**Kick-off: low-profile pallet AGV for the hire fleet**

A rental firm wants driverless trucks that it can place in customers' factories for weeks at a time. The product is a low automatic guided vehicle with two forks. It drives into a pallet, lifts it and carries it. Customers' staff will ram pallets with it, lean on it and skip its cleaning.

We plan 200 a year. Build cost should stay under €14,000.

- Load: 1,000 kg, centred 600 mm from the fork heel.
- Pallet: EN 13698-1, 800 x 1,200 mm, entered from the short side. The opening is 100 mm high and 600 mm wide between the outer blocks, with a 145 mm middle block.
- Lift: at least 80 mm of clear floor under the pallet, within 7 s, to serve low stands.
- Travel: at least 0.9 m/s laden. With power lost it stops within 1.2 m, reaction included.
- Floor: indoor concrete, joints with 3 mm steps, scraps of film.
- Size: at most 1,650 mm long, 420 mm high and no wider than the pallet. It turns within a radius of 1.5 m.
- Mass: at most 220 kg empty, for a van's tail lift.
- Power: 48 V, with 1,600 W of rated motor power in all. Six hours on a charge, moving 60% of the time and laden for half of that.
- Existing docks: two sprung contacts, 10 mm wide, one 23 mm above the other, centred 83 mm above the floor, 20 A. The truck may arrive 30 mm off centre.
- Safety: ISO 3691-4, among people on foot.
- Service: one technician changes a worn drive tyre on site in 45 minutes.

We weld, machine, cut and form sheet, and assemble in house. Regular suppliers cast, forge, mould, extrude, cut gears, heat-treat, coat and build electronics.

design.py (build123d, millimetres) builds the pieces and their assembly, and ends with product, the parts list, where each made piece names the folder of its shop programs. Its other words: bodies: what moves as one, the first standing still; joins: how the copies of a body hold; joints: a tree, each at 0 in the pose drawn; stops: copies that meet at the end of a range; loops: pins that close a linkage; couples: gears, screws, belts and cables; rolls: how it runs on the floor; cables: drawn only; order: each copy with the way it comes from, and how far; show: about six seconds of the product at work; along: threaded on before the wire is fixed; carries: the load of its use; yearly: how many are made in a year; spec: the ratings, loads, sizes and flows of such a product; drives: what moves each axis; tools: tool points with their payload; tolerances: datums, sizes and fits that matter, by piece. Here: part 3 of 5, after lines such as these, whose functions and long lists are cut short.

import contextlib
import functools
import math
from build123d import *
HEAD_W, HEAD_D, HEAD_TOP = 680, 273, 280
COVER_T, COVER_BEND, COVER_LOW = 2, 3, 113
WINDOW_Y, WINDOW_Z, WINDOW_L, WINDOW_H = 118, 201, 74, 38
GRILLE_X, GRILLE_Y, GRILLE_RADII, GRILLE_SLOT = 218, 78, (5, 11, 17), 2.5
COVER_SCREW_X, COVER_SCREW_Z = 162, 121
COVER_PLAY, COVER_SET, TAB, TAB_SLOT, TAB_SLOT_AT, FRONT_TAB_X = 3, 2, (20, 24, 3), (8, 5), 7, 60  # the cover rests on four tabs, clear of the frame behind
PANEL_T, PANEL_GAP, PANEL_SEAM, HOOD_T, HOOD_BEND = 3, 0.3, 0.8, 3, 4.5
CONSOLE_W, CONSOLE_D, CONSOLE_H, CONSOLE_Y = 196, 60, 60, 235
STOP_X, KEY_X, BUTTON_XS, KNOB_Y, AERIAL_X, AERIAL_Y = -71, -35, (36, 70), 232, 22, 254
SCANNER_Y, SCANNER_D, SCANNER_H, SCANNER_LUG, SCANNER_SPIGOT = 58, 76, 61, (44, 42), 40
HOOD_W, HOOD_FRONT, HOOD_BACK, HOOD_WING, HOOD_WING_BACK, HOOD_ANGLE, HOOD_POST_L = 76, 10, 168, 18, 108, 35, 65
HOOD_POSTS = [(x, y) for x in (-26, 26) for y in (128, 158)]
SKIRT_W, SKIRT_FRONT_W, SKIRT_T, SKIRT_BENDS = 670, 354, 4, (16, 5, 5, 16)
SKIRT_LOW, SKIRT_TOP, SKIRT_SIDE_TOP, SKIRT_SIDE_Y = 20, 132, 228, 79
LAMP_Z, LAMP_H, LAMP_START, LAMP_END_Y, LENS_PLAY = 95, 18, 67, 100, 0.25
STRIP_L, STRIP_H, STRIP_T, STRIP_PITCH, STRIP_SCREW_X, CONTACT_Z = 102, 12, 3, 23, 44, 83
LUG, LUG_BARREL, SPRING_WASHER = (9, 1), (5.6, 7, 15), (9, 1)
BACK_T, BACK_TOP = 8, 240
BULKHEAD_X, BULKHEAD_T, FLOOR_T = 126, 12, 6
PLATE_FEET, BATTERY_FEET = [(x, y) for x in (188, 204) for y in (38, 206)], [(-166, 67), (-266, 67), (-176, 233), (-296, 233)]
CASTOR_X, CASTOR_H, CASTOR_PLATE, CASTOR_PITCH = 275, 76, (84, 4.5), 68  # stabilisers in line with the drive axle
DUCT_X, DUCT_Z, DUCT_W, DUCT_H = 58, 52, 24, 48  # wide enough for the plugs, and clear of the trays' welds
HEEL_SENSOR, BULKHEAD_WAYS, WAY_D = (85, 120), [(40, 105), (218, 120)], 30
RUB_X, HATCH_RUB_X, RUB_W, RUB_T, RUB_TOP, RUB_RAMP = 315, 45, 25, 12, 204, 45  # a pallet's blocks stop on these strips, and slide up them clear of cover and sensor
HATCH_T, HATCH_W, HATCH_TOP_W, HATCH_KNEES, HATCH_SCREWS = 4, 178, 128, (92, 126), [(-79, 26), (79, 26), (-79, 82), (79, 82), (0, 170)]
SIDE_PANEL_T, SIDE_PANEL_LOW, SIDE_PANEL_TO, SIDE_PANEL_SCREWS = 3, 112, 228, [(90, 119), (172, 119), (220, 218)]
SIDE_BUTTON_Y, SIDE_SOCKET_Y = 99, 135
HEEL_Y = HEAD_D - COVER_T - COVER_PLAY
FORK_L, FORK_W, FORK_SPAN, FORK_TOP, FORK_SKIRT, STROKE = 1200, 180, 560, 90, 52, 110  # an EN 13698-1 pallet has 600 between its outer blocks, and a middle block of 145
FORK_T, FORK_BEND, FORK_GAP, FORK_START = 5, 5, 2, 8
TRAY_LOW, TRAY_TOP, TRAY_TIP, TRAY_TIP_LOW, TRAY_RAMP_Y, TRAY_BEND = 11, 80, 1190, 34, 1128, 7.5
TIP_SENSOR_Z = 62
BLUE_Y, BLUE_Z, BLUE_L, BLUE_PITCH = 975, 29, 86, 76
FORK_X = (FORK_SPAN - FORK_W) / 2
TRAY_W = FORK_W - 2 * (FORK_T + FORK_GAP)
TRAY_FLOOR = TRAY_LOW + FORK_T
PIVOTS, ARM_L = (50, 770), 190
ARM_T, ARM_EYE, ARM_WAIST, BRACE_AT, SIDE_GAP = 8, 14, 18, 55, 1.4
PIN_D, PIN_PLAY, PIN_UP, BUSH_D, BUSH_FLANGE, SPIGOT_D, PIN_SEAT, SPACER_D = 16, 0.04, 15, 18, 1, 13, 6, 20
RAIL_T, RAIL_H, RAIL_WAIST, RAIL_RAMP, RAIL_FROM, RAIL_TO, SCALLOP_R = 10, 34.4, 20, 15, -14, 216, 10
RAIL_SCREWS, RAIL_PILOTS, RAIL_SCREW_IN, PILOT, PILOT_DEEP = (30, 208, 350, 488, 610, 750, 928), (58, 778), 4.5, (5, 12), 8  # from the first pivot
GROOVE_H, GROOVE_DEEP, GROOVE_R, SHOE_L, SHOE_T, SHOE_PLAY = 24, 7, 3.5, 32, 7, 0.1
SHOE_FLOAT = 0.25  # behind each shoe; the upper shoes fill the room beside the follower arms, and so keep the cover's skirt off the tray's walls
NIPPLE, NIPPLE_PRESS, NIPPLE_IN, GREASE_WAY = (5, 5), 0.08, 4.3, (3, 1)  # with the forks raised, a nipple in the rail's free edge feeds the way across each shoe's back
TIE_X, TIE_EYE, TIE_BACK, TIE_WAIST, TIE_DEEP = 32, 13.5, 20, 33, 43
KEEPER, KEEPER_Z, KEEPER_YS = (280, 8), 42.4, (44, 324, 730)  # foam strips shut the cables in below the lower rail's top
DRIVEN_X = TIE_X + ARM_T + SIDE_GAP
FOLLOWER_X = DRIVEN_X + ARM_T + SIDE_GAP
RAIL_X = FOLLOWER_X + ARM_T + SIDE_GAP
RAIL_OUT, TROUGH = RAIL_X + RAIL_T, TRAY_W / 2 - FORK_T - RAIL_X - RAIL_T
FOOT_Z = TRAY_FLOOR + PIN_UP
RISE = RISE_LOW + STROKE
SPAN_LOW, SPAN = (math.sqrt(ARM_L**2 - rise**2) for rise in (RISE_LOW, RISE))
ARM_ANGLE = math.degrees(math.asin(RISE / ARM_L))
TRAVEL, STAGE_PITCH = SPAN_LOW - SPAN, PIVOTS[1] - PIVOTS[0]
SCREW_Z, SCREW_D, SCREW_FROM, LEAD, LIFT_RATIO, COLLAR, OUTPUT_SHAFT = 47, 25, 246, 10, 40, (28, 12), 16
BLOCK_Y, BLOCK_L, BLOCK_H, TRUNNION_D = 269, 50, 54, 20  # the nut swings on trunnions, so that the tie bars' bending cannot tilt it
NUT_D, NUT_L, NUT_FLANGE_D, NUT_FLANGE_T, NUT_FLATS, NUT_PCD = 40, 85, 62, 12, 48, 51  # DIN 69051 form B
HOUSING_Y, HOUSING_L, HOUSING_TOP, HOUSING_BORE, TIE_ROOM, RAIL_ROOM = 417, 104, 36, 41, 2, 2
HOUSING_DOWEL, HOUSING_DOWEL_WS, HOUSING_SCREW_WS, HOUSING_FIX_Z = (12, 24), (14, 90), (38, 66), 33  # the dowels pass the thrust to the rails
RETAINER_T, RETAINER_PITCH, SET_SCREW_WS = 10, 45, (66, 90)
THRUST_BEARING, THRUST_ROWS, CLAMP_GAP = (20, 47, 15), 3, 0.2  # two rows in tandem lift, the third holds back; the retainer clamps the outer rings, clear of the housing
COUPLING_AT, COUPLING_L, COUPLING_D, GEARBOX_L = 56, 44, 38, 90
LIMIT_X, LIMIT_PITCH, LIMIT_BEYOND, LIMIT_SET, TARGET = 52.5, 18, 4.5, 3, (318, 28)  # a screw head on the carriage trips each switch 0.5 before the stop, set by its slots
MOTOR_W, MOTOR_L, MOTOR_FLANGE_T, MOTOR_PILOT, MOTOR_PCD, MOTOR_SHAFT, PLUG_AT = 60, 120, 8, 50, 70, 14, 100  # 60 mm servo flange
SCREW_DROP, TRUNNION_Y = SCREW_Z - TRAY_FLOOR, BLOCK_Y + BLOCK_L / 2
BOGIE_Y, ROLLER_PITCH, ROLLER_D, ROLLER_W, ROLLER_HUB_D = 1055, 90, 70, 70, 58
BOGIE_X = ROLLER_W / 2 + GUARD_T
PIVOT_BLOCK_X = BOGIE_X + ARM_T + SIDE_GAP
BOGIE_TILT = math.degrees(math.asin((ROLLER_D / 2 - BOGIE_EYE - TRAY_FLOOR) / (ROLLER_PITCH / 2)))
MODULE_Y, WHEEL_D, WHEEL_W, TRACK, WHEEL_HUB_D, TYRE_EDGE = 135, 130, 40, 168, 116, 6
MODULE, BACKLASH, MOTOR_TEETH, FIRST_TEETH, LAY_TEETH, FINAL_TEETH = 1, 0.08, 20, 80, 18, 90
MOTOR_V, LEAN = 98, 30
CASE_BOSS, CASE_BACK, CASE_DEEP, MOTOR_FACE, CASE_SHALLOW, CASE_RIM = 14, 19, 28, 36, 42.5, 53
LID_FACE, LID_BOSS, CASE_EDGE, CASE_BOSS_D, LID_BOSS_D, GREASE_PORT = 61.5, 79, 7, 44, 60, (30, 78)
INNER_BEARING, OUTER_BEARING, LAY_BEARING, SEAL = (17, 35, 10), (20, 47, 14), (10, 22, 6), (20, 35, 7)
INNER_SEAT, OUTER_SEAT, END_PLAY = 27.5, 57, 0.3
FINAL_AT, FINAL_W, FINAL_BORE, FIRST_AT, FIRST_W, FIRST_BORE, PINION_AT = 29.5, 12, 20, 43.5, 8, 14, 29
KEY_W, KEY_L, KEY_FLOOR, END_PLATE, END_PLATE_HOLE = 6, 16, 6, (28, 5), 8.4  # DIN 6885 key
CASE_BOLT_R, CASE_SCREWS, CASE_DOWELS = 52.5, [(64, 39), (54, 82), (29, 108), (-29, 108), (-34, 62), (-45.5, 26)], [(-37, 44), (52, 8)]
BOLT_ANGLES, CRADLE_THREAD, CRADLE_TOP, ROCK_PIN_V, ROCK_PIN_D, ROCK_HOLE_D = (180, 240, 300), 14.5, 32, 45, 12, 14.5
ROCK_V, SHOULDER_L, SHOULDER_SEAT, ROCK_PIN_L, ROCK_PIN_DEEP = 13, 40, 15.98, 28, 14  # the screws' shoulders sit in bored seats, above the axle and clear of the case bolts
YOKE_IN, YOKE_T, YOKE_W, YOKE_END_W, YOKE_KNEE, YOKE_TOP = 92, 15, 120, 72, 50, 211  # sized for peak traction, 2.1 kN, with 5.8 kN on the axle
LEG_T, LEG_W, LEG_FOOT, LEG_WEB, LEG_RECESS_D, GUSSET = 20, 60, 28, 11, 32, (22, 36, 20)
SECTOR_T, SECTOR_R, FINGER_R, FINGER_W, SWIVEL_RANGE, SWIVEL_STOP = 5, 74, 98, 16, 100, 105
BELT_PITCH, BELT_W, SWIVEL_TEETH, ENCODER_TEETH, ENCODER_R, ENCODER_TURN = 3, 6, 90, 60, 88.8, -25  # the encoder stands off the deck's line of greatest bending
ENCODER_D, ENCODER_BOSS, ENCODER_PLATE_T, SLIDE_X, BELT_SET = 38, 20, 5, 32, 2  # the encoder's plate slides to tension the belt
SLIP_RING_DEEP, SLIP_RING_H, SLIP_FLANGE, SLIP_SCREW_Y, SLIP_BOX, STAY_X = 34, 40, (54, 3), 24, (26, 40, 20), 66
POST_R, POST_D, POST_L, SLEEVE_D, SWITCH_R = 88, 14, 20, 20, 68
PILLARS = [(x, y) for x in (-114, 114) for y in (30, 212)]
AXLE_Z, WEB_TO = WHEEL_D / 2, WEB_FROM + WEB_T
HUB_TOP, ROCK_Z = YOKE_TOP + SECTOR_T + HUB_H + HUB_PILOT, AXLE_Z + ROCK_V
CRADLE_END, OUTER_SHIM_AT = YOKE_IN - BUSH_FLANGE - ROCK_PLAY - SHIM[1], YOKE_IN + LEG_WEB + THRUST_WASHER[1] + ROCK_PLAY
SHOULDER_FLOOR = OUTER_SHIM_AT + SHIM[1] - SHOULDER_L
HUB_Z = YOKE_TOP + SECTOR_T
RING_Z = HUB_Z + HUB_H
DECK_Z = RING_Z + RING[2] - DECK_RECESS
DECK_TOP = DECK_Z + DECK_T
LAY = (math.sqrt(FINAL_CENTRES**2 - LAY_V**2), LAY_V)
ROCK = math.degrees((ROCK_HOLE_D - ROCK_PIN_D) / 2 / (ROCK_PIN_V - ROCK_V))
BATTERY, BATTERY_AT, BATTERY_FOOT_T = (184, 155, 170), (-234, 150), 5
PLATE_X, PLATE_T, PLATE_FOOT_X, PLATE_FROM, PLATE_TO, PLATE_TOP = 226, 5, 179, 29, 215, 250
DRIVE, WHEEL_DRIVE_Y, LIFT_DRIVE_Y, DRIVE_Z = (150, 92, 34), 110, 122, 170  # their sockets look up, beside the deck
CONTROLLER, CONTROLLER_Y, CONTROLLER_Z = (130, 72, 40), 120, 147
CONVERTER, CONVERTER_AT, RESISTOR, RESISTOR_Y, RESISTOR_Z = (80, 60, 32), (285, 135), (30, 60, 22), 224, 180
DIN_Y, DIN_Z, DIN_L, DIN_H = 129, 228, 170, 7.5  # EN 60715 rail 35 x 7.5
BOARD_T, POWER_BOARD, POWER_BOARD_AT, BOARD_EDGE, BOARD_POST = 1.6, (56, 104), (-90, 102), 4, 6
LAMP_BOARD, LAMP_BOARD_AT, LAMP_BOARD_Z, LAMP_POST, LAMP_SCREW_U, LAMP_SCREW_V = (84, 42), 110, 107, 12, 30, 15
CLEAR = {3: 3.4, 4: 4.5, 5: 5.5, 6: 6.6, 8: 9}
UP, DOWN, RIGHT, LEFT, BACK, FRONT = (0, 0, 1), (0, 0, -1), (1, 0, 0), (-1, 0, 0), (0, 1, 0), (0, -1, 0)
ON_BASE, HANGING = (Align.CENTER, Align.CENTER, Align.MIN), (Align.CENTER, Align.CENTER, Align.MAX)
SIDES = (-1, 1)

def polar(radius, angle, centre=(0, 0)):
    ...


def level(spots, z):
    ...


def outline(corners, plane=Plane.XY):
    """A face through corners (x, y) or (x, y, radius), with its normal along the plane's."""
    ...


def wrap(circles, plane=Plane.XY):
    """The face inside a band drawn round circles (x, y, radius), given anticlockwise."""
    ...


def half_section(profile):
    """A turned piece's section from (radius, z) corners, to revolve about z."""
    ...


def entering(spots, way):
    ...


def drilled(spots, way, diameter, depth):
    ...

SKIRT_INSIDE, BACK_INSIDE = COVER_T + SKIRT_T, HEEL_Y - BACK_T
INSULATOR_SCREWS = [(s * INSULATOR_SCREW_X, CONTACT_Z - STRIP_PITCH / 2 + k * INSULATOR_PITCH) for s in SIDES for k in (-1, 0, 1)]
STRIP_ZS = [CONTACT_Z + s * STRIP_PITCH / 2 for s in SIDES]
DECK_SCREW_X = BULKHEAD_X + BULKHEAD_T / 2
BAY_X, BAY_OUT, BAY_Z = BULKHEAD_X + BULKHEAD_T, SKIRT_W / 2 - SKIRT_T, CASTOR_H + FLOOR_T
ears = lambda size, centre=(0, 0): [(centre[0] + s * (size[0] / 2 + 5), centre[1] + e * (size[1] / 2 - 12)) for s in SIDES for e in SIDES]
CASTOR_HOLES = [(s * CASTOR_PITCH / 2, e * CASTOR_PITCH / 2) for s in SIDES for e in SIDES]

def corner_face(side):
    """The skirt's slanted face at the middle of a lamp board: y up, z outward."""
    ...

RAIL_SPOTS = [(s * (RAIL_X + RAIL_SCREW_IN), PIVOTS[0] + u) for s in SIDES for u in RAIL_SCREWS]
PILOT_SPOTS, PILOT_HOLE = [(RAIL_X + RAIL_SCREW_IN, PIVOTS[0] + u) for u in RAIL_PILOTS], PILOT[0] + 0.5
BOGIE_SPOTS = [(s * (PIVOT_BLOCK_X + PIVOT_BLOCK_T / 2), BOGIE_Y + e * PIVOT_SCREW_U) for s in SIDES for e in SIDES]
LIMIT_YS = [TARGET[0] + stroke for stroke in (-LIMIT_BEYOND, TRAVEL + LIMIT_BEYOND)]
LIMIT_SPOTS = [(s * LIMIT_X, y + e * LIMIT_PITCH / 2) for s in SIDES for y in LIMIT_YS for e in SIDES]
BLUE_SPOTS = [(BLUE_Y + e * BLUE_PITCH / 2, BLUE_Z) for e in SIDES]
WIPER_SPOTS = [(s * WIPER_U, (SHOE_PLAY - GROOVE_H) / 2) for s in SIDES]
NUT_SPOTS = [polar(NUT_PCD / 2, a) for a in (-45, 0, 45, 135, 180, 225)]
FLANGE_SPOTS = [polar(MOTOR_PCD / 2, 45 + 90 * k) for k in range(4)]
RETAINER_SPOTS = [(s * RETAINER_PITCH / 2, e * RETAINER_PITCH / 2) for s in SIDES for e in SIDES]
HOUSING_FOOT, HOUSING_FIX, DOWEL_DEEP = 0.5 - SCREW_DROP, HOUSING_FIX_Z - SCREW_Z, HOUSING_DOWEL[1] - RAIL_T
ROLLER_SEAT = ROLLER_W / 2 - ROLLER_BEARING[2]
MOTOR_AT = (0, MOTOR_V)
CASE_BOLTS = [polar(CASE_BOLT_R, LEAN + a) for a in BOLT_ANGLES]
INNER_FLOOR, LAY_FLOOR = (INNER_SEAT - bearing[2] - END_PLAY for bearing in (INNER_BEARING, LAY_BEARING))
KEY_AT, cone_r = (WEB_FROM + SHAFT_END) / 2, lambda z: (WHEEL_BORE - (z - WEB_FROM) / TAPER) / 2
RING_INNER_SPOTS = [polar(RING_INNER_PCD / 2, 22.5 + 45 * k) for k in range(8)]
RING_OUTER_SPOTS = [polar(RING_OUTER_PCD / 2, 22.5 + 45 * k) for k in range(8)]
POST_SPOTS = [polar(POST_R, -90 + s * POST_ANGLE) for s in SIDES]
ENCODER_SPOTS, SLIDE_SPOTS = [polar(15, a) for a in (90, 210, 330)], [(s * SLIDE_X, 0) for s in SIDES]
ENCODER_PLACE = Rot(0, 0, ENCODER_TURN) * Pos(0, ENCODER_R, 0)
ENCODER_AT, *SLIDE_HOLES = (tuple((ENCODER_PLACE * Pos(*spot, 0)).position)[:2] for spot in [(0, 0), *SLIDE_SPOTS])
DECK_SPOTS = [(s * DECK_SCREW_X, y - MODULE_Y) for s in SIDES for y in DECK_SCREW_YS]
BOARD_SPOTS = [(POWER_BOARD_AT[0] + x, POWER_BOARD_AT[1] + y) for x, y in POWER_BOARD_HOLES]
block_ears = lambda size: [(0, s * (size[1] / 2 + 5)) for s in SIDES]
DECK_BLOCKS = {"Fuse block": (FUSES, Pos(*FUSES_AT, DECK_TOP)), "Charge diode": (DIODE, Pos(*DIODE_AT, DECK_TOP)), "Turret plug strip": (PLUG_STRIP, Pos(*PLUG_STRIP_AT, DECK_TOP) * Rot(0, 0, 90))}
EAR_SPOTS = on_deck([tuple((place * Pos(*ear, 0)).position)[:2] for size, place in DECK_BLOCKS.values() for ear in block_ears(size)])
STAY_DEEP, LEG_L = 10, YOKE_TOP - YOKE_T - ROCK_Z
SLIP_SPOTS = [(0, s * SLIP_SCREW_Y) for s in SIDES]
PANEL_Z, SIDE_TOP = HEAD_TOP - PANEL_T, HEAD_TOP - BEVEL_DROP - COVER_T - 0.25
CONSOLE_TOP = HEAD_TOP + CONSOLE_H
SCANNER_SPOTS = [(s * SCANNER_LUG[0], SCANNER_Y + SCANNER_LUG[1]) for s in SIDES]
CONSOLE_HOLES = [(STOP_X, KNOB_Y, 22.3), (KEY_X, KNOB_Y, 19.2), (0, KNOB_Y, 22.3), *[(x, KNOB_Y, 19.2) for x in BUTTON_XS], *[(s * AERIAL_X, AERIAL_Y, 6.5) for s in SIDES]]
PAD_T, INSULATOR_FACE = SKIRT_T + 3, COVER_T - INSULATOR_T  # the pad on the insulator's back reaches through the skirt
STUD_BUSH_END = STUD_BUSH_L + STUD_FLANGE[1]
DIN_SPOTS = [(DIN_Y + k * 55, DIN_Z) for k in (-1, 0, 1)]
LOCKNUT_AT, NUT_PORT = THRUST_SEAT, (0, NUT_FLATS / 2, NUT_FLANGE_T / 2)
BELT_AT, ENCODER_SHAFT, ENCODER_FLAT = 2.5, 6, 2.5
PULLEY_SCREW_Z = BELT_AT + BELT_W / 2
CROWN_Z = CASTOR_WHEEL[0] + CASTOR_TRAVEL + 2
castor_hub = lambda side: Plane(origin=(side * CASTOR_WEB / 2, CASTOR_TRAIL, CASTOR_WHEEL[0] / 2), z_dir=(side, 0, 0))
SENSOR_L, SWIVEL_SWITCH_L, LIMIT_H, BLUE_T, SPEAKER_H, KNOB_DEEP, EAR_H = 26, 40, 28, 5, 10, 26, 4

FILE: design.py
SCANNER_BASE, SCANNER_CAP, DISPLAY_W = 10, 4, 12

@functools.cache
def make_scanner():
    display = make_scanner_display()
    with BuildPart() as scanner:
        window, top = SCANNER_D / 2 - 0.5, SCANNER_H - SCANNER_CAP
        revolve(half_section([(0, -8), (SCANNER_SPIGOT / 2, -8), (SCANNER_SPIGOT / 2, 0), (SCANNER_D / 2, 0), (SCANNER_D / 2, SCANNER_BASE), (window, SCANNER_BASE), (window, top), (SCANNER_D / 2, top), (SCANNER_D / 2, SCANNER_H, 2), (0, SCANNER_H)]), Axis.Z)
        add(display, mode=Mode.SUBTRACT)
        extrude(wrap([(0, 0, SCANNER_D / 2 - 2), (*SCANNER_LUG, 7), (-SCANNER_LUG[0], SCANNER_LUG[1], 7)]), 5)
        drilled([(x, y - SCANNER_Y, 0) for x, y in SCANNER_SPOTS], UP, CLEAR[3], 5)
    return scanner.part


@functools.cache
def make_scanner_display():
    """The upright status display in the scanner's front."""
    with BuildPart() as display:
        with BuildSketch(Plane.XY.offset(SCANNER_BASE)):
            Circle(SCANNER_D / 2 - 0.2)
            with Locations((0, -SCANNER_D / 2)):
                Rectangle(DISPLAY_W, 8, mode=Mode.INTERSECT)
        extrude(amount=SCANNER_H - SCANNER_BASE - SCANNER_CAP)
    return display.part


@functools.cache
def make_limit_switch():
    with BuildPart() as switch:
        with BuildSketch():
            Rectangle(10, LIMIT_PITCH + 11)
            with GridLocations(0, LIMIT_PITCH, 1, 2):
                SlotCenterToCenter(LIMIT_SET, CLEAR[3], rotation=90, mode=Mode.SUBTRACT)
        extrude(amount=EAR_H)
        Box(10, 9, LIMIT_H, align=ON_BASE)
    return switch.part


@functools.cache
def make_blue_lamp():
    with BuildPart() as lamp:
        with BuildSketch():
            SlotOverall(BLUE_L, 11)
        extrude(amount=BLUE_T)
        drilled([(s * BLUE_PITCH / 2, 0, 0) for s in SIDES], UP, CLEAR[3], BLUE_T)
    return lamp.part


@functools.cache
def make_speaker():
    with BuildPart() as speaker:
        revolve(half_section([(0, -SPEAKER_H), (11, -SPEAKER_H), (11, -7), (24, -3), (24, 0), (19, 0), (7, -4), (0, -3)]), Axis.Z)
    return speaker.part


BATTERY_PLUG, PLUG_SPOT = (30, 44, 22), (64, 46)


@functools.cache
def make_battery():
    with BuildPart() as battery:
        with BuildSketch():
            RectangleRounded(*BATTERY[:2], 8)
        extrude(amount=BATTERY[2])
        with Locations((*PLUG_SPOT, BATTERY[2])):
            Box(*BATTERY_PLUG, align=ON_BASE)
        with Locations((-60, 0, BATTERY[2])):
            Box(14, 110, 22, align=ON_BASE)
            Box(14, 94, 15, align=ON_BASE, mode=Mode.SUBTRACT)
        feet = [(x - BATTERY_AT[0], y - BATTERY_AT[1], 0) for x, y in BATTERY_FEET]
        with Locations(*feet):
            Box(18, 16, BATTERY_FOOT_T, align=ON_BASE)
        drilled(feet, UP, CLEAR[5], BATTERY_FOOT_T)
    return battery.part


@functools.cache
def make_deck_block(size):
    with BuildPart() as block:
        Box(*size, align=ON_BASE)
        Box(12, size[1] + 19, EAR_H, align=ON_BASE)
        drilled(level(block_ears(size), 0), UP, CLEAR[3], EAR_H)
    return block.part


SOCKET_H, EAR_T = 6, 3.5


@functools.cache
def make_cased_unit(size, sockets):
    """The controller or the converter: a case on a flange, with rows of sockets (u, v, length) on its face."""
    with BuildPart() as unit:
        Box(size[0] + 20, size[1], EAR_T, align=ON_BASE)
        Box(*size[:2], size[2] - SOCKET_H, align=ON_BASE)
        for u, v, length in sockets:
            with Locations((u, v, 0)):
                Box(length, 12, size[2], align=ON_BASE)
        drilled(level(ears(size), 0), UP, CLEAR[4], EAR_T)
    return unit.part


@functools.cache
def make_upright_unit(size, sockets):
    """A servo drive or the brake resistor: a case on a flange, with rows of sockets (u, height over the flange, length) on its upper edge."""
    with BuildPart() as unit:
        Box(size[0] + 20, size[1], EAR_T, align=ON_BASE)
        Box(*size, align=ON_BASE)
        for u, w, length in sockets:
            with Locations((u, size[1] / 2, w)):
                Box(length, 2 * SOCKET_H, 12)
        drilled(level(ears(size), 0), UP, CLEAR[4], EAR_T)
    return unit.part


DRIVE_ROWS, CONTROLLER_ROW = (10, 26), 14
DRIVE_SOCKETS = tuple((u, w, 44) for u in (-50, 0, 50) for w in DRIVE_ROWS)
CONTROLLER_SOCKETS = tuple((u, s * CONTROLLER_ROW, 34) for u in (-42, 0, 42) for s in SIDES)
CONVERTER_SOCKETS, RESISTOR_SOCKETS = ((-26, 0, 22), (14, 0, 44)), ((0, RESISTOR[2] / 2, 14),)


@functools.cache
def make_din_rail():
    half = [(13.5, 0), (13.5, DIN_H - 1), (17.5, DIN_H - 1), (17.5, DIN_H), (12.5, DIN_H), (12.5, 1)]
    with BuildPart() as rail:
        extrude(outline(half + [(-v, z) for v, z in half[::-1]], Plane.YZ), DIN_L / 2, both=True)
        drilled([(y - DIN_Y, 0, 0) for y, _ in DIN_SPOTS], UP, CLEAR[3], 1)
    return rail.part


DIN_BODY, DIN_SHOULDER, DIN_FRONT = 84, 50, 70


@functools.cache
def make_din_unit(width):
    half = [(17.5, DIN_H), (17.5, DIN_H - 1), (16.8, DIN_H - 1), (18, 3), (DIN_BODY / 2, 3), (DIN_BODY / 2, DIN_SHOULDER), (22.5, DIN_SHOULDER), (22.5, DIN_FRONT, 2)]
    with BuildPart() as unit:
        extrude(outline(half + [(-p[0], *p[1:]) for p in half[::-1]], Plane.YZ), width / 2 - 0.1, both=True)
    return unit.part


# Where each copy sits, on which body, and in which order it goes in

PLACES, BODIES, JOINS, ORDER = {}, {"frame": []}, [], []
JOINTS, COUPLES, LOOPS, STOPS, DRIVES, WHEELS = [], [], [], [], [], []
STEPS, SCREWS = [ORDER], {}
HANDS = {-1: "left", 1: "right"}


def at(origin, z_dir=UP, x_dir=None):
    return Plane(origin=tuple(origin), z_dir=tuple(z_dir), x_dir=x_dir and tuple(x_dir)).location


def times(way, factor):
    return tuple(factor * v for v in way)


def copies(piece, places, body="frame"):
    first = len(PLACES.setdefault(piece, [])) + 1
    PLACES[piece] += places if isinstance(places, list) else [places]
    names = [f"{piece}-{k}" for k in range(first, len(PLACES[piece]) + 1)]
    BODIES.setdefault(body, []).extend(names)
    return names


def put(names, way=None, travel=0, **more):
    STEPS[-1].append({"put": names, **({"from": [round(v, 6) for v in way], "travel": travel} if way is not None else {}), **more})


def fit(piece, place, body="frame", way=None, travel=0, **joins):
    """One copy, its step, and its joins by kind: weld=[copies]."""
    names = copies(piece, place, body)
    put(names, way, travel)
    JOINS.extend([names[0], other, kind] for kind, others in joins.items() for other in others)
    return names[0]


def screws(piece, size, frame, spots, way, body="frame", aside=None):
    """Screws of one size through spots, driven along way; both are in the frame's coordinates. aside: the side from which they are offered up."""
    SCREWS[piece] = size
    places = [frame * place for place in entering(spots, way)]
    out, travel = Plane(places[0]).z_dir, size[2] + 12
    if aside:
        put(copies(piece, places, body), path=[list(out * travel), list(aside)])
    else:
        put(copies(piece, places, body), out, travel)


def bearing(piece, place, inner, outer, way, travel):
    """Both rings in one step: inner and outer are the bodies that carry them."""
    names = copies(f"{piece} inner", place, inner) + copies(f"{piece} outer", place, outer)
    put(names, way, travel)
    return names


def hinge(name, on, point, axis, **more):
    JOINTS.append({"name": name, "type": "hinge", "on": on, "moves": name, "at": list(point), "axis": list(axis), **more})


@contextlib.contextmanager
def bench(name, way=None, travel=0):
    """What is fitted inside is built aside, and goes in as a whole."""
    STEPS.append([])
    yield
    ORDER.append({"group": name, "steps": STEPS.pop()})
    put([f"@{name}"], way, travel)


HOME = Location()
fork_frame = lambda side: Pos(side * FORK_X, HEEL_Y, 0)
RAIL_SCREW, SHAFT_SCREW = ("Rail screw, thread lock", ("ISO10642", 5, 16)), ("Shaft screw, thread lock", ("ISO7380", 6, 16))
PIVOT_SCREW, HOUSING_SCREW = ("Pivot screw, thread lock", ("ISO10642", 6, 16)), ("Housing screw, thread lock", ("ISO10642", 6, 20))
AXLE_SCREW, M6_SCREW = ("Axle screw, thread lock", ("ISO10642", 8, 20)), ("Cap screw M6x20, thread lock", ("ISO4762", 6, 20))
MOTOR_SCREW, M5_SCREW = ("Motor screw, thread lock", ("ISO4762", 4, 14)), ("Cap screw M5x16, thread lock", ("ISO4762", 5, 16))
M3_SCREW, M4_SCREW = ("Button screw M3x6, thread lock", ("ISO7380", 3, 6)), ("Button screw M4x8, thread lock", ("ISO7380", 4, 8))
BLACK_SCREW, LAMP_SCREW = ("Black screw M4x12, thread lock", ("ISO7380", 4, 12)), ("Black screw M3x10, thread lock", ("ISO7380", 3, 10))
EAR_SCREW, FOOT_SCREW = ("Button screw M3x8, thread lock", ("ISO7380", 3, 8)), ("Cap screw M5x10, thread lock", ("ISO4762", 5, 10))
CASTOR_SCREW, HATCH_SCREW = ("Button screw M6x10, thread lock", ("ISO7380", 6, 10)), ("Button screw M6x12, thread lock", ("ISO7380", 6, 12))
DECK_SCREW = ("Cap screw M6x30, thread lock", ("ISO4762", 6, 30))


def weld_frame():
    """MIG welds throughout."""
    back = fit("Back plate", at((0, HEEL_Y, 0), FRONT, RIGHT))
    bulkheads = [fit("Bulkhead", at((s * DECK_SCREW_X - BULKHEAD_T / 2, 0, 0), RIGHT, BACK), "frame", FRONT, 100, weld=[back]) for s in SIDES]
    floors = [fit("Bay floor", at((0, 0, CASTOR_H + FLOOR_T * (s < 0)), (0, 0, s), (s, 0, 0)), "frame", (s, 0, 0), 250, weld=[back, bulkhead]) for s, bulkhead in zip(SIDES, bulkheads)]
    gutters = [fit("Cable gutter", Pos(s * (BAY_X + BAY_OUT) / 2, 0, 0), "frame", DOWN, 80, weld=[back, bulkhead, floor]) for s, bulkhead, floor in zip(SIDES, bulkheads, floors)]
    skirt = fit("Skirt", HOME, "frame", UP, 300, weld=[back, *bulkheads, *floors, *gutters])
    for side in SIDES:
        tray = fit("Tray", fork_frame(side), "frame", BACK, 100, weld=[back])
        fit("Tray nose", fork_frame(side), "frame", BACK, 200, weld=[tray])
        fit("Rubbing strip", Pos(side * RUB_X, HEEL_Y, SKIRT_LOW), "frame", BACK, 30, weld=[back])
    return back, skirt, bulkheads[1]


def fit_castor(side):
    place, castor = Pos(side * CASTOR_X, MODULE_Y, 0), f"{HANDS[side]} castor"
    hinge(castor, "frame", (place * Pos(0, 0, CROWN_Z + 7)).position, UP)
    parts = copies("Castor plate", place) + copies("Castor fork", place, castor)
    for s in SIDES:
        wheel, hub = f"{castor} {HANDS[s]} wheel", place * castor_hub(s).location
        hinge(wheel, castor, hub.position, RIGHT)
        parts += copies("Castor wheel", hub, wheel)
        WHEELS.append([wheel, parts[-1]])
    put(parts, DOWN, 90)
    screws(*CASTOR_SCREW, place, level(CASTOR_HOLES, CASTOR_H - CASTOR_PLATE[1]), UP)


def fit_wheel_hatch():
    face = at((0, HEEL_Y, 0), BACK, LEFT)
    with bench("wheel hatch", BACK, 30):
        hatch = fit("Wheel hatch", face)
        for s in SIDES:
            fit("Hatch strip", Pos(s * HATCH_RUB_X, HEEL_Y + HATCH_T, SKIRT_LOW), "frame", BACK, 30, weld=[hatch])  # MIG stitch welds
    screws(*HATCH_SCREW, face, level(HATCH_SCREWS, HATCH_T), DOWN)


def build_bogie(side):
    fork, hand = fork_frame(side), HANDS[side]
    bogie, centre = f"{hand} bogie", fork * Pos(0, BOGIE_Y, ROLLER_D / 2)
    hinge(bogie, "frame", centre.position, RIGHT, range=[-BOGIE_TILT, BOGIE_TILT])  # a balance beam: it rocks where the floor is uneven
    outward = lambda s, x, y=0: centre * at((s * x, y, 0), (s, 0, 0), (0, s, 0))
    with bench(bogie, UP, 120):
        for end, word in zip(SIDES, ("front", "rear")):
            roller, y = f"{hand} {word} roller", end * ROLLER_PITCH / 2
            hinge(roller, bogie, outward(1, 0, y).position, RIGHT)
            with bench(roller, *((RIGHT, 120) if end > 0 else ())):
                hub, tyre = copies("Roller hub", outward(1, 0, y), roller) + copies("Roller tyre", outward(1, 0, y), roller)
                put([hub])
                put([tyre], in_place="poured")  # injected round the hub in its mould
                JOINS.append([tyre, hub, "overmould"])
                fit("Roller axle", outward(1, 0, y), bogie, RIGHT, 100)
                for s in SIDES:
                    _, outer = bearing("Roller bearing", outward(s, ROLLER_SEAT, y), bogie, roller, (s, 0, 0), 40)
                    JOINS.append([outer, hub, "press"])
                    fit("Film guard", outward(s, ROLLER_W / 2, y), bogie, (s, 0, 0), 20)
            WHEELS.append([roller, tyre])
            if end < 0:
                first = fit("Bogie plate", outward(-1, BOGIE_X), bogie, LEFT, 20)
        plates = [first, fit("Bogie plate", outward(1, BOGIE_X), bogie, RIGHT, 20)]
        for s, plate in zip(SIDES, plates):
            screws(*AXLE_SCREW, centre, [(s * (BOGIE_X + ARM_T), e * ROLLER_PITCH / 2, 0) for e in SIDES], (-s, 0, 0), bogie)
            fit("Bush", outward(s, BOGIE_X + ARM_T), bogie, (s, 0, 0), 20, press=[plate])
        fit("Bogie pin", outward(1, 0), "frame", RIGHT, 130)
        for s in SIDES:
            fit("Pivot block", outward(s, PIVOT_BLOCK_X), "frame", (s, 0, 0), 20)
    screws(*PIVOT_SCREW, fork, level(BOGIE_SPOTS, TRAY_LOW), UP)


def build_lift_drive(side):
    fork, hand = fork_frame(side), HANDS[side]
    lift, screw, rotor = f"{hand} lift", f"{hand} screw", f"{hand} lift rotor"
    along = lambda y, way=BACK: fork * at((0, y, SCREW_Z), way, (-way[1], 0, 0))
    housing, flange, motor = along(HOUSING_Y), along(HOUSING_Y + HOUSING_L, FRONT), along(HOUSING_Y + HOUSING_L + GEARBOX_L, FRONT)
    shaft, nut = copies("Ball screw", housing, screw) + copies("Ball nut", along(BLOCK_Y + BLOCK_L), lift)
    put([shaft, nut])
    fit("Nut block", along(BLOCK_Y), lift, FRONT, 80)
    screws(*M6_SCREW, along(BLOCK_Y + BLOCK_L), level(NUT_SPOTS, NUT_FLANGE_T), DOWN, lift)
    fit("Nut grease nipple", along(BLOCK_Y + BLOCK_L) * at(NUT_PORT, BACK), lift, UP, 20)
    front = along(HOUSING_Y - CLAMP_GAP - RETAINER_T)
    with bench(f"{hand} retainer", BACK, 100):
        retainer = fit("Bearing retainer", front)
        fit("Collar seal", front, "frame", FRONT, 20, press=[retainer])
    rings = [bearing("Thrust bearing", along(HOUSING_Y - CLAMP_GAP + k * THRUST_BEARING[2]), screw, "frame", BACK, 90) for k in range(THRUST_ROWS)]
    fit("Screw locknut", along(HOUSING_Y + LOCKNUT_AT), screw, BACK, 50)
    fit("Coupling", along(HOUSING_Y + COUPLING_AT), screw, BACK, 40)
    for s in SIDES:
        fit("Trunnion shoe", fork * at((s * TIE_X, TRUNNION_Y, SCREW_Z), (s, 0, 0), BACK), lift, (s, 0, 0), 20)
        fit("Tie bar", fork * at((s * (TIE_X + ARM_T / 2) - ARM_T / 2, PIVOTS[0] + SPAN, FOOT_Z), RIGHT, BACK), lift, (s, 0, 0), 30)
    screws("Target screw, thread lock", ("ISO4762", 6, 8), fork, [(side * (TIE_X + ARM_T), *TARGET)], (-side, 0, 0), lift)
    block = fit("Thrust housing", housing, "frame", BACK, 520)
    screws(*HOUSING_SCREW, housing, level(RETAINER_SPOTS, -RETAINER_T - CLAMP_GAP), UP)
    for s in SIDES:
        put(dowels := copies("Housing dowel", [fork * at((s * (RAIL_X - DOWEL_DEEP), HOUSING_Y + w, HOUSING_FIX_Z), (s, 0, 0)) for w in HOUSING_DOWEL_WS]), (s, 0, 0), 30)
        JOINS.extend([dowel, block, "press"] for dowel in dowels)
    case, sun, carrier = copies("Planetary gearbox", flange) + copies("Gearbox sun", flange, rotor) + copies("Gearbox carrier", flange, screw)
    put([case, sun, carrier], BACK, 50)
    for half, aside in ((FLANGE_SPOTS[:2], UP), (FLANGE_SPOTS[2:], DOWN)):
        screws(*MOTOR_SCREW, flange, level(half, -MOTOR_FLANGE_T), UP, aside=times(aside, 40))  # driven through the holes of the motor flange
    screws("Set screw M6x8, thread lock", ("ISO4026", 6, 8), housing, [(0, OUTPUT_SHAFT / 2 + 8, w) for w in SET_SCREW_WS], FRONT, screw)
    put(plugs := copies("Blanking plug", [housing * at((0, HOUSING_TOP, w), BACK) for w in SET_SCREW_WS]), UP, 20)
    JOINS.extend([plug, block, "press"] for plug in plugs)
    stator, core = copies("Lift motor", motor) + copies("Lift motor rotor", motor, rotor)
    put([stator, core], BACK, 50)
    screws(*M5_SCREW, motor, level(FLANGE_SPOTS, -MOTOR_FLANGE_T), UP)
    JOINS.extend([inner, shaft, "press"] for inner, _ in rings)
    JOINTS.append({"name": lift, "type": "slide", "on": "frame", "moves": lift, "at": list((fork * Pos(0, PIVOTS[0] + SPAN, FOOT_Z)).position), "axis": list(FRONT), "range": [-TRAVEL, 0]})
    hinge(screw, "frame", housing.position, BACK)
    hinge(rotor, "frame", motor.position, BACK)
    COUPLES.append({"follows": screw, "drive": lift, "ratio": 360 / LEAD, "between": [shaft, nut], "unit": True})
    COUPLES.append({"follows": rotor, "drive": screw, "ratio": LIFT_RATIO, "between": [sun, carrier], "unit": True})
    DRIVES.append({"joint": lift, "by": [stator, core], "rated": 27000, "peak": 35000, "speed": 12.5, "brake": True})  # the drive's current limit sets the peak, and a fifth of it when lowering


def build_scissor(side, stage):
    fork, hand, pivot = fork_frame(side), HANDS[side], PIVOTS[stage]
    lift, cover = f"{hand} lift", f"{hand} fork"
    driven, follower, slider = (f"{hand} {part} {stage + 1}" for part in ("driven arms", "follower arms", "slider"))
    foot, runner, head, glider, middle = (pivot, FOOT_Z), (pivot + SPAN, FOOT_Z), (pivot, FOOT_Z + RISE), (pivot + SPAN, FOOT_Z + RISE), (pivot + SPAN / 2, FOOT_Z + RISE / 2)
    brace = polar(BRACE_AT, 180 - ARM_ANGLE, middle)
    across = lambda spot, x=0, s=1, angle=0: fork * at((x, *spot), (s, 0, 0), (0, *polar(1, angle)))
    if stage:
        fit("Tie bar spacer", across(runner), lift, UP, 40)
    low_pin = fit("Scissor pin", across(runner), lift, RIGHT, 160)
    fit("Pivot pin", across(foot), "frame", RIGHT, 160)
    for s in SIDES:
        with bench(f"{driven} {HANDS[s]}", (s, 0, 0), 60):
            arm = fit("Driven arm", across(middle, s * DRIVEN_X, s, 180 - ARM_ANGLE), driven)
            for spot, x, e in ((middle, DRIVEN_X + ARM_T, s), (head, DRIVEN_X + ARM_T, s), (runner, DRIVEN_X, -s)):
                fit("Bush", across(spot, s * x, e), driven, (e, 0, 0), 20, press=[arm])
        if s < 0:
            fit("Brace", across(brace), driven, RIGHT, 60)
        screws(*AXLE_SCREW, fork, [(s * (DRIVEN_X + ARM_T), *brace)], (-s, 0, 0), driven)
    fit("Centre shaft", across(middle), follower, RIGHT, 130)
    fit("Pivot pin", across(head), cover, RIGHT, 140)
    for s in SIDES:
        with bench(f"{follower} {HANDS[s]}", (s, 0, 0), 40):
            arm = fit("Follower arm", across(middle, s * FOLLOWER_X, s, ARM_ANGLE), follower)
            for spot in (foot, glider):
                fit("Bush", across(spot, s * (FOLLOWER_X + ARM_T), s), follower, (s, 0, 0), 20, press=[arm])
        fit("End washer", across(middle, s * (FOLLOWER_X + ARM_T), s), follower, (s, 0, 0), 20)
        screws(*SHAFT_SCREW, fork, [(s * (FOLLOWER_X + ARM_T + 1.6), *middle)], (-s, 0, 0), follower)
    high_pin = fit("Scissor pin", across(glider), slider, RIGHT, 140)
    for s in SIDES:
        shoes = []
        for spot, body, pin, e in ((runner, lift, low_pin, 1), (glider, slider, high_pin, -1)):
            place = across(spot, s * (RAIL_X + GROOVE_DEEP - SHOE_FLOAT - SHOE_T), s, 90 - 90 * s * e)
            shoes.append(fit("Shoe", place, body, (s, 0, 0), 20, glue=[pin]))  # retaining compound
            put(wipers := copies("Shoe wiper", [place * Pos(*notch, 0) for notch in WIPER_SPOTS], body), (0, 0, -e), 10)
            JOINS.extend([wiper, shoes[-1], "glue"] for wiper in wipers)
    point = lambda spot: list(across(spot).position)
    hinge(follower, "frame", point(foot), RIGHT)
    hinge(driven, follower, point(middle), RIGHT)
    LOOPS.append({"between": [driven, lift], "at": point(runner), "axis": list(RIGHT)})
    if stage == 0:
        hinge(cover, driven, point(head), RIGHT)
    else:
        LOOPS.append({"between": [driven, cover], "at": point(head), "axis": list(RIGHT)})
    JOINTS.append({"name": slider, "type": "slide", "on": cover, "moves": slider, "at": point(glider), "axis": list(FRONT), "range": [-TRAVEL, 0]})
    LOOPS.append({"between": [follower, slider], "at": point(glider), "axis": list(RIGHT)})
    return shoes[0]


def fit_rails(side, shoe):
    """With its four rails screwed on, the lift is one rigid unit; two pilot pins lead it into the tray, and two lead the cover onto it."""
    fork, hand = fork_frame(side), HANDS[side]
    for z, e, body in ((TRAY_FLOOR, 1, "frame"), (FOOT_Z + RISE + PIN_UP, -1, f"{hand} fork")):
        for s in SIDES:
            rail = fit("Right rail" if s * e > 0 else "Left rail", fork * at((s * RAIL_X, PIVOTS[0], z), (e, 0, 0), BACK), body, (s, 0, 0), 30)
            screws(*PIVOT_SCREW, fork, [(s * RAIL_OUT, y, z + e * PIN_UP) for y in PIVOTS], (-s, 0, 0), body)
            put(nipples := copies("Rail grease nipple", [fork * at((s * (RAIL_X + NIPPLE_IN), y + SPAN, z + e * (RAIL_H - NIPPLE[1])), (0, 0, e)) for y in PIVOTS], body), (0, 0, e), 15)
            JOINS.extend([nipple, rail, "press"] for nipple in nipples)
            if e > 0:
                screws(*HOUSING_SCREW, fork, [(s * RAIL_OUT, HOUSING_Y + w, HOUSING_FIX_Z) for w in HOUSING_SCREW_WS], (-s, 0, 0))
        put(pilots := copies("Pilot pin", [fork * at((x, y, z + e * PILOT_DEEP), (0, 0, -e)) for x, y in PILOT_SPOTS], body), (0, 0, -e), 20)
        JOINS.extend([pilot, rail, "press"] for pilot in pilots)
        if e > 0:
            STOPS.extend({"joint": f"{hand} lift", "at": end, "between": [shoe, rail]} for end in (-TRAVEL, 0))  # lowered, the upper rails land on the lower ones just before


def build_fork(side):
    fork, hand = fork_frame(side), HANDS[side]
    lift, cover, raised = f"{hand} lift", f"{hand} fork", fork_frame(side) * Pos(0, 0, STROKE)
    fit("Photoelectric sensor", fork * at((0, TRAY_TIP, TIP_SENSOR_Z), BACK), "frame", BACK, 40)
    fit("Thin nut M12", fork * at((0, TRAY_TIP - FORK_T, TIP_SENSOR_Z), FRONT), "frame", FRONT, 30)
    build_bogie(side)
    with bench(f"{hand} lift unit", UP, 300):
        build_lift_drive(side)
        shoes = [build_scissor(side, stage) for stage in range(len(PIVOTS))]
        fit_rails(side, shoes[0])
    screws(*RAIL_SCREW, fork, level(RAIL_SPOTS, TRAY_LOW), UP)
    for y in LIMIT_YS:
        fit("Lift limit switch", fork * Pos(side * LIMIT_X, y, TRAY_FLOOR), "frame", UP, 100)
    screws(*EAR_SCREW, fork, [(x, y, TRAY_FLOOR + EAR_H) for x, y in LIMIT_SPOTS if x * side > 0], DOWN)
    fit("Blue lamp", fork * at((side * TRAY_W / 2, BLUE_Y, BLUE_Z), (side, 0, 0), BACK), "frame", (side, 0, 0), 20)
    screws(*LAMP_SCREW, fork, [(side * (TRAY_W / 2 + BLUE_T), y, z) for y, z in BLUE_SPOTS], (-side, 0, 0))
    for y in KEEPER_YS:
        fit("Cable keeper", fork * Pos(side * (RAIL_OUT + TROUGH / 2), y, KEEPER_Z), "frame", UP, 50, glue=[f"Tray-{SIDES.index(side) + 1}"])
    with bench(f"{hand} fork cover", UP, 100):
        channel = fit("Fork cover", raised, cover)
        plate = fit("Fork tip plate", raised * Pos(0, 0, FORK_TOP - FORK_T), cover, BACK, 50, weld=[channel])
        fit("Fork tip band", raised, cover, DOWN, 80, weld=[channel, plate])
    screws(*RAIL_SCREW, raised, level(RAIL_SPOTS, FORK_TOP), DOWN, cover)


AXLE = Pos(0, MODULE_Y, AXLE_Z)
unit_frame = lambda side: AXLE * at((0, 0, 0), (side, 0, 0), (0, side, 0)) * Rot(0, 0, -LEAN)


def meshing(centre, teeth, other, other_teeth):
    """How far a gear is turned to mesh with another that has a tooth on +x."""
    line = math.degrees(math.atan2(centre[1] - other[1], centre[0] - other[0]))
    return line + 180 + (180 + line * other_teeth) / teeth


def build_reducer(side):
    unit, hand, out, back = unit_frame(side), HANDS[side], (side, 0, 0), (-side, 0, 0)
    wheel, lay, rotor = f"{hand} wheel", f"{hand} layshaft", f"{hand} wheel rotor"
    on = lambda w, centre=(0, 0), turn=0: unit * Pos(*centre, w) * Rot(0, 0, turn)
    case = fit("Gear case", unit, "rocker")
    put(dowels := copies("Dowel 4x16", [on(CASE_RIM - 8, spot) for spot in CASE_DOWELS], "rocker"), out, 20)
    JOINS.extend([dowel, case, "press"] for dowel in dowels)
    with bench(f"{hand} gears", out, 100):
        with bench(f"{wheel} shaft"):
            shaft = fit("Wheel shaft", unit, wheel)
            final = fit("Final gear", on(FINAL_AT), wheel, back, 40, press=[shaft])
            rings = [bearing("Inner wheel bearing", on(INNER_SEAT - INNER_BEARING[2]), wheel, "rocker", back, 20), bearing("Outer wheel bearing", on(OUTER_SEAT), wheel, "rocker", out, 50)]
            JOINS.extend([inner, shaft, "press"] for inner, _ in rings)
        with bench(lay, (on(0, LAY).position - unit.position).normalized(), 30):
            layshaft = fit("Layshaft", on(0, LAY, meshing(LAY, LAY_TEETH, (0, 0), FINAL_TEETH)), lay)
            first = fit("First gear", on(FIRST_AT, LAY), lay, out, 30, press=[layshaft])
            rings = [bearing("Layshaft bearing", on(w, LAY), lay, "rocker", way, 15) for w, way in ((INNER_SEAT - LAY_BEARING[2], back), (CASE_RIM, out))]
            JOINS.extend([inner, layshaft, "press"] for inner, _ in rings)
    lid = fit("Gear lid", unit, "rocker", out, 60)  # metal on metal, with anaerobic flange sealant
    screws("Lid screw, thread lock", ("ISO10642", 4, 16), unit, level(CASE_SCREWS, LID_FACE), DOWN, "rocker")
    screws("Grease plug, thread lock", ("ISO7380", 6, 8), unit, [(*GREASE_PORT, LID_FACE)], DOWN, "rocker")  # the case takes 40 g of NLGI 00 EP gear grease
    fit("Lip seal", on(LID_BOSS - SEAL[2]), "rocker", out, 40, press=[lid])
    motor = on(MOTOR_FACE, MOTOR_AT, 90)
    stator, core = copies("Wheel motor", motor, "rocker") + copies("Wheel motor rotor", on(MOTOR_FACE, MOTOR_AT, meshing(MOTOR_AT, MOTOR_TEETH, LAY, FIRST_TEETH)), rotor)
    put([stator, core], back, 50)
    screws(*MOTOR_SCREW, motor, level(FLANGE_SPOTS, -MOTOR_FLANGE_T), UP, "rocker")
    hinge(wheel, "rocker", on(OUTER_SEAT).position, RIGHT)
    hinge(lay, "rocker", on(FIRST_AT, LAY).position, RIGHT)
    hinge(rotor, "rocker", motor.position, RIGHT)
    COUPLES.append({"follows": lay, "drive": wheel, "ratio": -FINAL_TEETH / LAY_TEETH, "between": [layshaft, final]})
    COUPLES.append({"follows": rotor, "drive": lay, "ratio": -FIRST_TEETH / MOTOR_TEETH, "between": [core, first]})
    DRIVES.append({"joint": wheel, "by": [stator, core], "rated": 23, "peak": 69, "speed": 900, "brake": True})


def fit_wheel(side):
    unit, wheel, out = unit_frame(side), f"{HANDS[side]} wheel", (side, 0, 0)
    fit("Wheel key", unit * at((KEY_FLOOR, 0, KEY_AT), RIGHT, UP), wheel, Plane(unit).x_dir, 10)
    with bench(wheel, out, 60):
        hub, tyre = copies("Wheel hub", unit * Pos(0, 0, TRACK / 2), wheel) + copies("Wheel tyre", unit * Pos(0, 0, TRACK / 2), wheel)
        put([hub])
        put([tyre], in_place="poured")  # injected round the hub in its mould
    JOINS.append([tyre, hub, "overmould"])
    fit("Wheel end plate", unit * Pos(0, 0, WEB_TO), wheel, out, 20)
    screws("Wheel screw, thread lock", ("ISO4762", 8, 25), unit, [(0, 0, WEB_TO + END_PLATE[1])], DOWN, wheel)
    WHEELS.append([wheel, tyre])

def build_module():
    axis = lambda z, x=0, y=0: Pos(x, MODULE_Y + y, z)
    hinge("swivel", "frame", axis(RING_Z).position, UP, range=[-SWIVEL_STOP, SWIVEL_STOP])  # no motor: the wheels turn it by their difference
    hinge("rocker", "swivel", axis(ROCK_Z).position, BACK, range=[-ROCK, ROCK])
    slide, pulley = axis(DECK_Z) * ENCODER_PLACE, axis(HUB_Z) * ENCODER_PLACE
    on_rocker = lambda s, y, z=ROCK_Z: at((0, MODULE_Y + s * y, z), (0, s, 0), (-s, 0, 0))
    hinge("encoder", "frame", slide.position, UP)
    deck = fit("Deck", axis(DECK_Z))
    put(copies("Swivel ring inner", axis(RING_Z), "swivel") + copies("Swivel ring outer", axis(RING_Z)), DOWN, 30)
    screws(*M5_SCREW, axis(RING_Z), level(RING_OUTER_SPOTS, 5.4), UP)
    for spot in POST_SPOTS:
        post = fit("Stop post", axis(DECK_Z - POST_L, *spot), "frame", DOWN, 20)
        fit("Stop sleeve", axis(DECK_Z - POST_L, *spot), "frame", DOWN, 30, press=[post])
    screws(*DECK_SCREW, axis(DECK_TOP), level(POST_SPOTS, 0), DOWN)
    with bench("encoder", DOWN, 60):
        fit("Encoder plate", slide)
        put(copies("Swivel encoder", slide) + copies("Encoder shaft", slide, "encoder"), UP, 40)
        screws("Encoder screw, thread lock", ("ISO10642", 3, 10), slide, level(ENCODER_SPOTS, -ENCODER_PLATE_T), UP)
    put(copies("Washer M5", [axis(DECK_TOP, *spot) for spot in SLIDE_HOLES]), UP, 20)
    screws("Cap screw M5x25, thread lock", ("ISO4762", 5, 25), axis(DECK_TOP), level(SLIDE_HOLES, 1), DOWN)
    small = fit("Encoder pulley", pulley, "encoder", DOWN, 30)
    screws("Set screw M4x20, thread lock", ("ISO4026", 4, 20), pulley, [(ENCODER_FLAT + 20, 0, PULLEY_SCREW_Z)], LEFT, "encoder")
    hub = fit("Swivel hub", axis(HUB_Z), "swivel", DOWN, 40)
    large = fit("Swivel pulley", axis(HUB_Z), "swivel", DOWN, 40, glue=[hub])  # retaining compound
    put(belt := copies("Encoder belt", axis(HUB_Z + BELT_AT) * Rot(0, 0, ENCODER_TURN)), in_place="wound")  # an endless belt, laid over both pulleys with the encoder slid inward
    COUPLES.append({"follows": "encoder", "drive": "swivel", "between": [small, large], "belt": belt[0]})
    fit("Sector plate", axis(YOKE_TOP), "swivel", DOWN, 30)
    STOPS.extend({"joint": "swivel", "at": s * SWIVEL_STOP, "between": ["Sector plate-1", f"Stop sleeve-{k + 1}"]} for k, s in enumerate(SIDES))
    with bench("yoke", DOWN, 30):
        yoke, legs = fit("Yoke", axis(YOKE_TOP), "swivel"), {}
        for s in SIDES:  # MIG welds in a jig: 8 mm fillets, and a ground vee outside each leg
            legs[s] = fit("Yoke leg", on_rocker(s, YOKE_IN), "swivel", DOWN, 30, weld=[yoke])
            fit("Yoke gusset", at((-s * GUSSET[2] / 2, MODULE_Y + s * YOKE_IN, YOKE_TOP - YOKE_T), (s, 0, 0), (0, -s, 0)), "swivel", (0, -s, -1), 30, weld=[yoke, legs[s]])
        for s in SIDES:
            fit("Bush", on_rocker(-s, -YOKE_IN), "swivel", (0, -s, 0), 20, press=[legs[s]])
    screws("Cap screw M5x45, thread lock", ("ISO4762", 5, 45), axis(YOKE_TOP - YOKE_T), level(RING_INNER_SPOTS, 0), UP, "swivel")
    fit("Dowel 4x16", axis(DECK_TOP - STAY_DEEP, STAY_X), "frame", UP, 30, press=[deck])
    put(copies("Slip ring rotor", axis(HUB_TOP), "swivel") + copies("Slip ring stator", axis(HUB_TOP)), UP, 60)
    screws(*EAR_SCREW, axis(HUB_TOP), level(SLIP_SPOTS, SLIP_FLANGE[1]), DOWN, "swivel")
    fit("Swivel switch", axis(HUB_Z + 1.5, y=-SWITCH_R), "frame", UP, 60)
    fit("Thin nut M8", axis(DECK_TOP, y=-SWITCH_R), "frame", UP, 20)
    with bench("axle", DOWN, 220):
        cradle = fit("Cradle", AXLE * at((0, 0, 0), RIGHT, BACK), "rocker")
        for side in SIDES:
            with bench(f"{HANDS[side]} reducer", (side, 0, 0), 200):
                build_reducer(side)
            screws("Case bolt, thread lock", ("ISO10642", 5, 55), unit_frame(side), level(CASE_BOLTS, LID_FACE), DOWN, "rocker")
            fit_wheel(side)
    for s in SIDES:
        fit("Rocker shim pack", on_rocker(s, CRADLE_END), "rocker", DOWN, 60)
        fit("Rocker thrust washer", on_rocker(s, YOKE_IN + LEG_WEB), "swivel", (0, s, 0), 20, glue=[legs[s]])  # its steel back is bonded in the recess
        fit("Rocker shim pack", on_rocker(s, OUTER_SHIM_AT), "rocker", (0, s, 0), 20)
        fit("Rocker screw, thread lock", on_rocker(s, SHOULDER_FLOOR), "rocker", (0, s, 0), 70)
        pin = fit("Rocker stop pin", on_rocker(s, CRADLE_END - ROCK_PIN_DEEP, AXLE_Z + ROCK_PIN_V), "rocker", (0, s, 0), 45, press=[cradle])
        STOPS.append({"joint": "rocker", "at": s * ROCK, "between": [pin, legs[s]]})


DIN_UNITS = [("Safety controller", 67.5), ("Charge contactor", 27), ("Contactor", 36), ("Contactor", 36)]
DIN_WIDTHS = dict(DIN_UNITS)
DIN_YS = [DIN_Y - sum(w for _, w in DIN_UNITS) / 2 + sum(w for _, w in DIN_UNITS[:k]) + width / 2 for k, (_, width) in enumerate(DIN_UNITS)]


def cased_unit(piece, size, place, way, travel):
    """It is offered up from way, a little off its seat, and screwed on by its ears."""
    put(copies(piece, place), path=[list(Plane(place).z_dir * 10), list(times(way, travel))])
    screws(*M4_SCREW, place, level(ears(size), EAR_T), DOWN)


def build_electrics():
    outer = lambda y, z: at((PLATE_X, y, z), RIGHT, BACK)
    cased_unit("Servo drive", DRIVE, at((BAY_X, WHEEL_DRIVE_Y, DRIVE_Z), RIGHT, BACK), UP, 200)
    cased_unit("Brake resistor", RESISTOR, at((BAY_X, RESISTOR_Y, RESISTOR_Z), RIGHT, BACK), UP, 200)
    cased_unit("Converter", CONVERTER, at((*CONVERTER_AT, BAY_Z), UP, BACK), UP, 200)
    with bench("electrics", UP, 300):
        fit("Electrics plate", HOME)
        cased_unit("Servo drive", DRIVE, at((PLATE_X - PLATE_T, LIFT_DRIVE_Y, DRIVE_Z), LEFT, FRONT), LEFT, 120)
        cased_unit("Controller", CONTROLLER, outer(CONTROLLER_Y, CONTROLLER_Z), RIGHT, 50)
        rail = fit("Mounting rail", outer(DIN_Y, DIN_Z), "frame", RIGHT, 50)
        screws("Button screw M3x5, thread lock", ("ISO7380", 3, 5), HOME, [(PLATE_X + 1, y, z) for y, z in DIN_SPOTS], LEFT)
        for (name, _), y in zip(DIN_UNITS, DIN_YS):
            fit(name, outer(y, DIN_Z), "frame", BACK, 200, clamp=[rail])
    screws(*FOOT_SCREW, HOME, level(PLATE_FEET, BAY_Z + PLATE_T), DOWN)
    fit("Battery", Pos(*BATTERY_AT, BAY_Z), "frame", UP, 300)
    screws(*FOOT_SCREW, HOME, level(BATTERY_FEET, BAY_Z + BATTERY_FOOT_T), DOWN)
    for piece, (_, place) in DECK_BLOCKS.items():
        fit(piece, place, "frame", UP, 30)
    screws(*EAR_SCREW, Pos(0, MODULE_Y, DECK_TOP), level(EAR_SPOTS, EAR_H), DOWN)
    put(copies("Board spacer", [Pos(*spot, DECK_TOP) for spot in BOARD_SPOTS]), UP, 20)
    fit("Power board", Pos(*POWER_BOARD_AT, DECK_TOP + BOARD_POST), "frame", UP, 30)
    screws(*M3_SCREW, HOME, level(BOARD_SPOTS, DECK_TOP + BOARD_POST + BOARD_T), DOWN)


def panel_part(piece, nut, spot, out, wall, depth):
    """A panel part from outside, and its nut from inside."""
    fit(piece, at(spot, out, RIGHT if out == UP else None), "frame", out, depth + 10)
    fit(nut, at(Vector(spot) - Vector(out) * wall, times(out, -1)), "frame", times(out, -1), depth + 5)


def fit_skirt_parts(back, skirt, right_bulkhead):
    fit("Contact insulator", at((0, COVER_T, 0), BACK, LEFT), "frame", FRONT, 30)
    screws("Skirt screw", ("ISO10642", 3, 12), HOME, [(x, INSULATOR_FACE, z) for x, z in INSULATOR_SCREWS], BACK)
    put(copies("Lock nut M3", [at((x, SKIRT_INSIDE, z), BACK) for x, z in INSULATOR_SCREWS]), BACK, 15)
    spots = [(s * STRIP_SCREW_X, z) for s in SIDES for z in STRIP_ZS]
    behind = lambda depth, studs=spots: [at((x, INSULATOR_FACE + depth, z), BACK, RIGHT) for x, z in studs]
    put(copies("Contact bush", behind(0)), BACK, 15)
    put(copies("Contact strip", [at((0, INSULATOR_FACE, z), FRONT, RIGHT) for z in STRIP_ZS]), FRONT, 20)
    screws("Contact screw", ("ISO10642", 4, 20), HOME, [(x, INSULATOR_FACE - STRIP_T, z) for x, z in spots], BACK)
    plain, wired = spots[:2], spots[2:]
    put(copies("Cable lug", behind(STUD_BUSH_END, wired)), BACK, 15)
    for depth, studs in ((STUD_BUSH_END, plain), (STUD_BUSH_END + LUG[1], wired)):
        put(copies("Conical washer M4", behind(depth, studs)), BACK, 15)
        put(copies("Contact nut", behind(depth + SPRING_WASHER[1], studs)), BACK, 15)
    for side in SIDES:
        face = corner_face(side)
        fit("Lamp lens", at((0, 0, LAMP_Z - LENS_PLAY), (0, 0, side), (side, 0, 0)), "frame", (side, -1, 0), 30, glue=[skirt])  # it stands on the slot's edge; silicone fills the play
        spots = [(s * LAMP_SCREW_U, LAMP_SCREW_V) for s in SIDES]
        put(posts := copies("Lamp standoff", [face.location * place for place in entering(level(spots, 0), UP)]), face.z_dir, 20)
        JOINS.extend([post, skirt, "press"] for post in posts)
        fit("Lamp board", face.location * Pos(0, 0, -LAMP_POST - BOARD_T), "frame", -face.z_dir, 30)
        screws(*M3_SCREW, face.location, level(spots, -LAMP_POST - BOARD_T), UP)
        fit("Grommet", at((side * (FORK_X + DUCT_X), HEEL_Y, DUCT_Z), FRONT, RIGHT), "frame", FRONT, 20, snap=[back])
    for y, z in BULKHEAD_WAYS:
        fit("Bulkhead grommet", at((DECK_SCREW_X, y, z), RIGHT), "frame", RIGHT, 25, snap=[right_bulkhead])
    panel_part("Photoelectric sensor", "Thin nut M12", (HEEL_SENSOR[0], HEEL_Y, HEEL_SENSOR[1]), BACK, BACK_T, SENSOR_L)


def fit_covers():
    with bench("side panel", UP, 150):
        fit("Side panel", at((BAY_OUT - SIDE_PANEL_T, 0, 0), RIGHT, BACK))
        for piece, y in (("Power button", SIDE_BUTTON_Y), ("Charge socket", SIDE_SOCKET_Y)):
            panel_part(piece, "Panel nut M19", (BAY_OUT, y, WINDOW_Z), RIGHT, SIDE_PANEL_T, KNOB_DEEP - 8)
    screws(*EAR_SCREW, HOME, [(SKIRT_W / 2, y, z) for y, z in SIDE_PANEL_SCREWS], LEFT)
    put(copies("Panel pillar", [Pos(*spot, DECK_TOP) for spot in PILLARS]), UP, 20)
    with bench("white cover", UP, 200):
        wall = fit("Cover wall", HOME)  # TIG welds, dressed flush
        back = fit("Cover back", at((0, HEAD_D, 0), FRONT, RIGHT), "frame", BACK, 20, weld=[wall])
        shoulders = [fit(f"{HANDS[s].title()} shoulder", HOME, "frame", UP, 30, weld=[wall, back]) for s in SIDES]
        for s, shoulder in zip(SIDES, shoulders):
            fit("Cover tab", Pos(s * FRONT_TAB_X, COVER_T, DECK_TOP), "frame", BACK, 30, weld=[wall])
            fit("Cover tab", at((s * COVER_SCREW_X, HEAD_D - COVER_T, BACK_TOP), UP, LEFT), "frame", FRONT, 30, weld=[back])
        for s, shoulder in zip(SIDES, shoulders):
            fit("Speaker", Pos(s * GRILLE_X, GRILLE_Y, HEAD_TOP - COVER_T), "frame", DOWN, 200, glue=[shoulder])
    screws(*M3_SCREW, HOME, [(s * COVER_SCREW_X, 0, COVER_SCREW_Z) for s in SIDES], BACK)
    screws(*BLACK_SCREW, HOME, [(s * COVER_SCREW_X, HEEL_Y - BACK_T / 2, BACK_TOP + TAB[2]) for s in SIDES], DOWN)
    with bench("turret", UP, 60):
        panel = fit("Top panel", Pos(0, 0, PANEL_Z))  # TIG welds
        console = fit("Console", Pos(0, CONSOLE_Y, HEAD_TOP), "frame", UP, 30, weld=[panel])
        for s in SIDES:
            fit("Console face", at((0, CONSOLE_Y + s * (CONSOLE_D / 2 - COVER_T), HEAD_TOP), (0, s, 0), (-s, 0, 0)), "frame", UP, 80, weld=[panel, console])
        fit("Stop button collar", Pos(STOP_X, KNOB_Y, CONSOLE_TOP), "frame", UP, 20)
        parts = [("Stop button", "M22"), ("Key switch", "M19"), ("Buzzer", "M22"), ("Push button", "M19"), ("Push button", "M19"), ("Aerial", "SMA"), ("Aerial", "SMA")]
        for (piece, nut), (x, y, _) in zip(parts, CONSOLE_HOLES):
            panel_part(piece, f"Panel nut {nut}", (x, y, CONSOLE_TOP), UP, COVER_T, KNOB_DEEP + 15)
        base = Pos(0, SCANNER_Y, HEAD_TOP)
        put(copies("Scanner", base) + copies("Scanner display", base), UP, 30)
        screws(*EAR_SCREW, HOME, level(SCANNER_SPOTS, HEAD_TOP + 5), DOWN)
        put(copies("Hood post", [Pos(*spot, HEAD_TOP) for spot in HOOD_POSTS]), UP, 20)
        screws(*BLACK_SCREW, HOME, level(HOOD_POSTS, PANEL_Z), UP)
        fit("Scanner hood", Pos(0, 0, HEAD_TOP + HOOD_POST_L), "frame", UP, 30)
        screws(*BLACK_SCREW, HOME, level(HOOD_POSTS, HEAD_TOP + HOOD_POST_L + HOOD_T), DOWN)
    screws("Panel screw, thread lock", ("ISO10642", 4, 10), HOME, level(PILLARS, HEAD_TOP), DOWN)


fit_skirt_parts(*weld_frame())
for fork_side in SIDES:
    build_fork(fork_side)
    fit_castor(fork_side)
with bench("drive module", UP, 320):
    build_module()
screws(*DECK_SCREW, Pos(0, MODULE_Y, 0), level(DECK_SPOTS, DECK_TOP), DOWN)
fit_wheel_hatch()
build_electrics()
fit_covers()
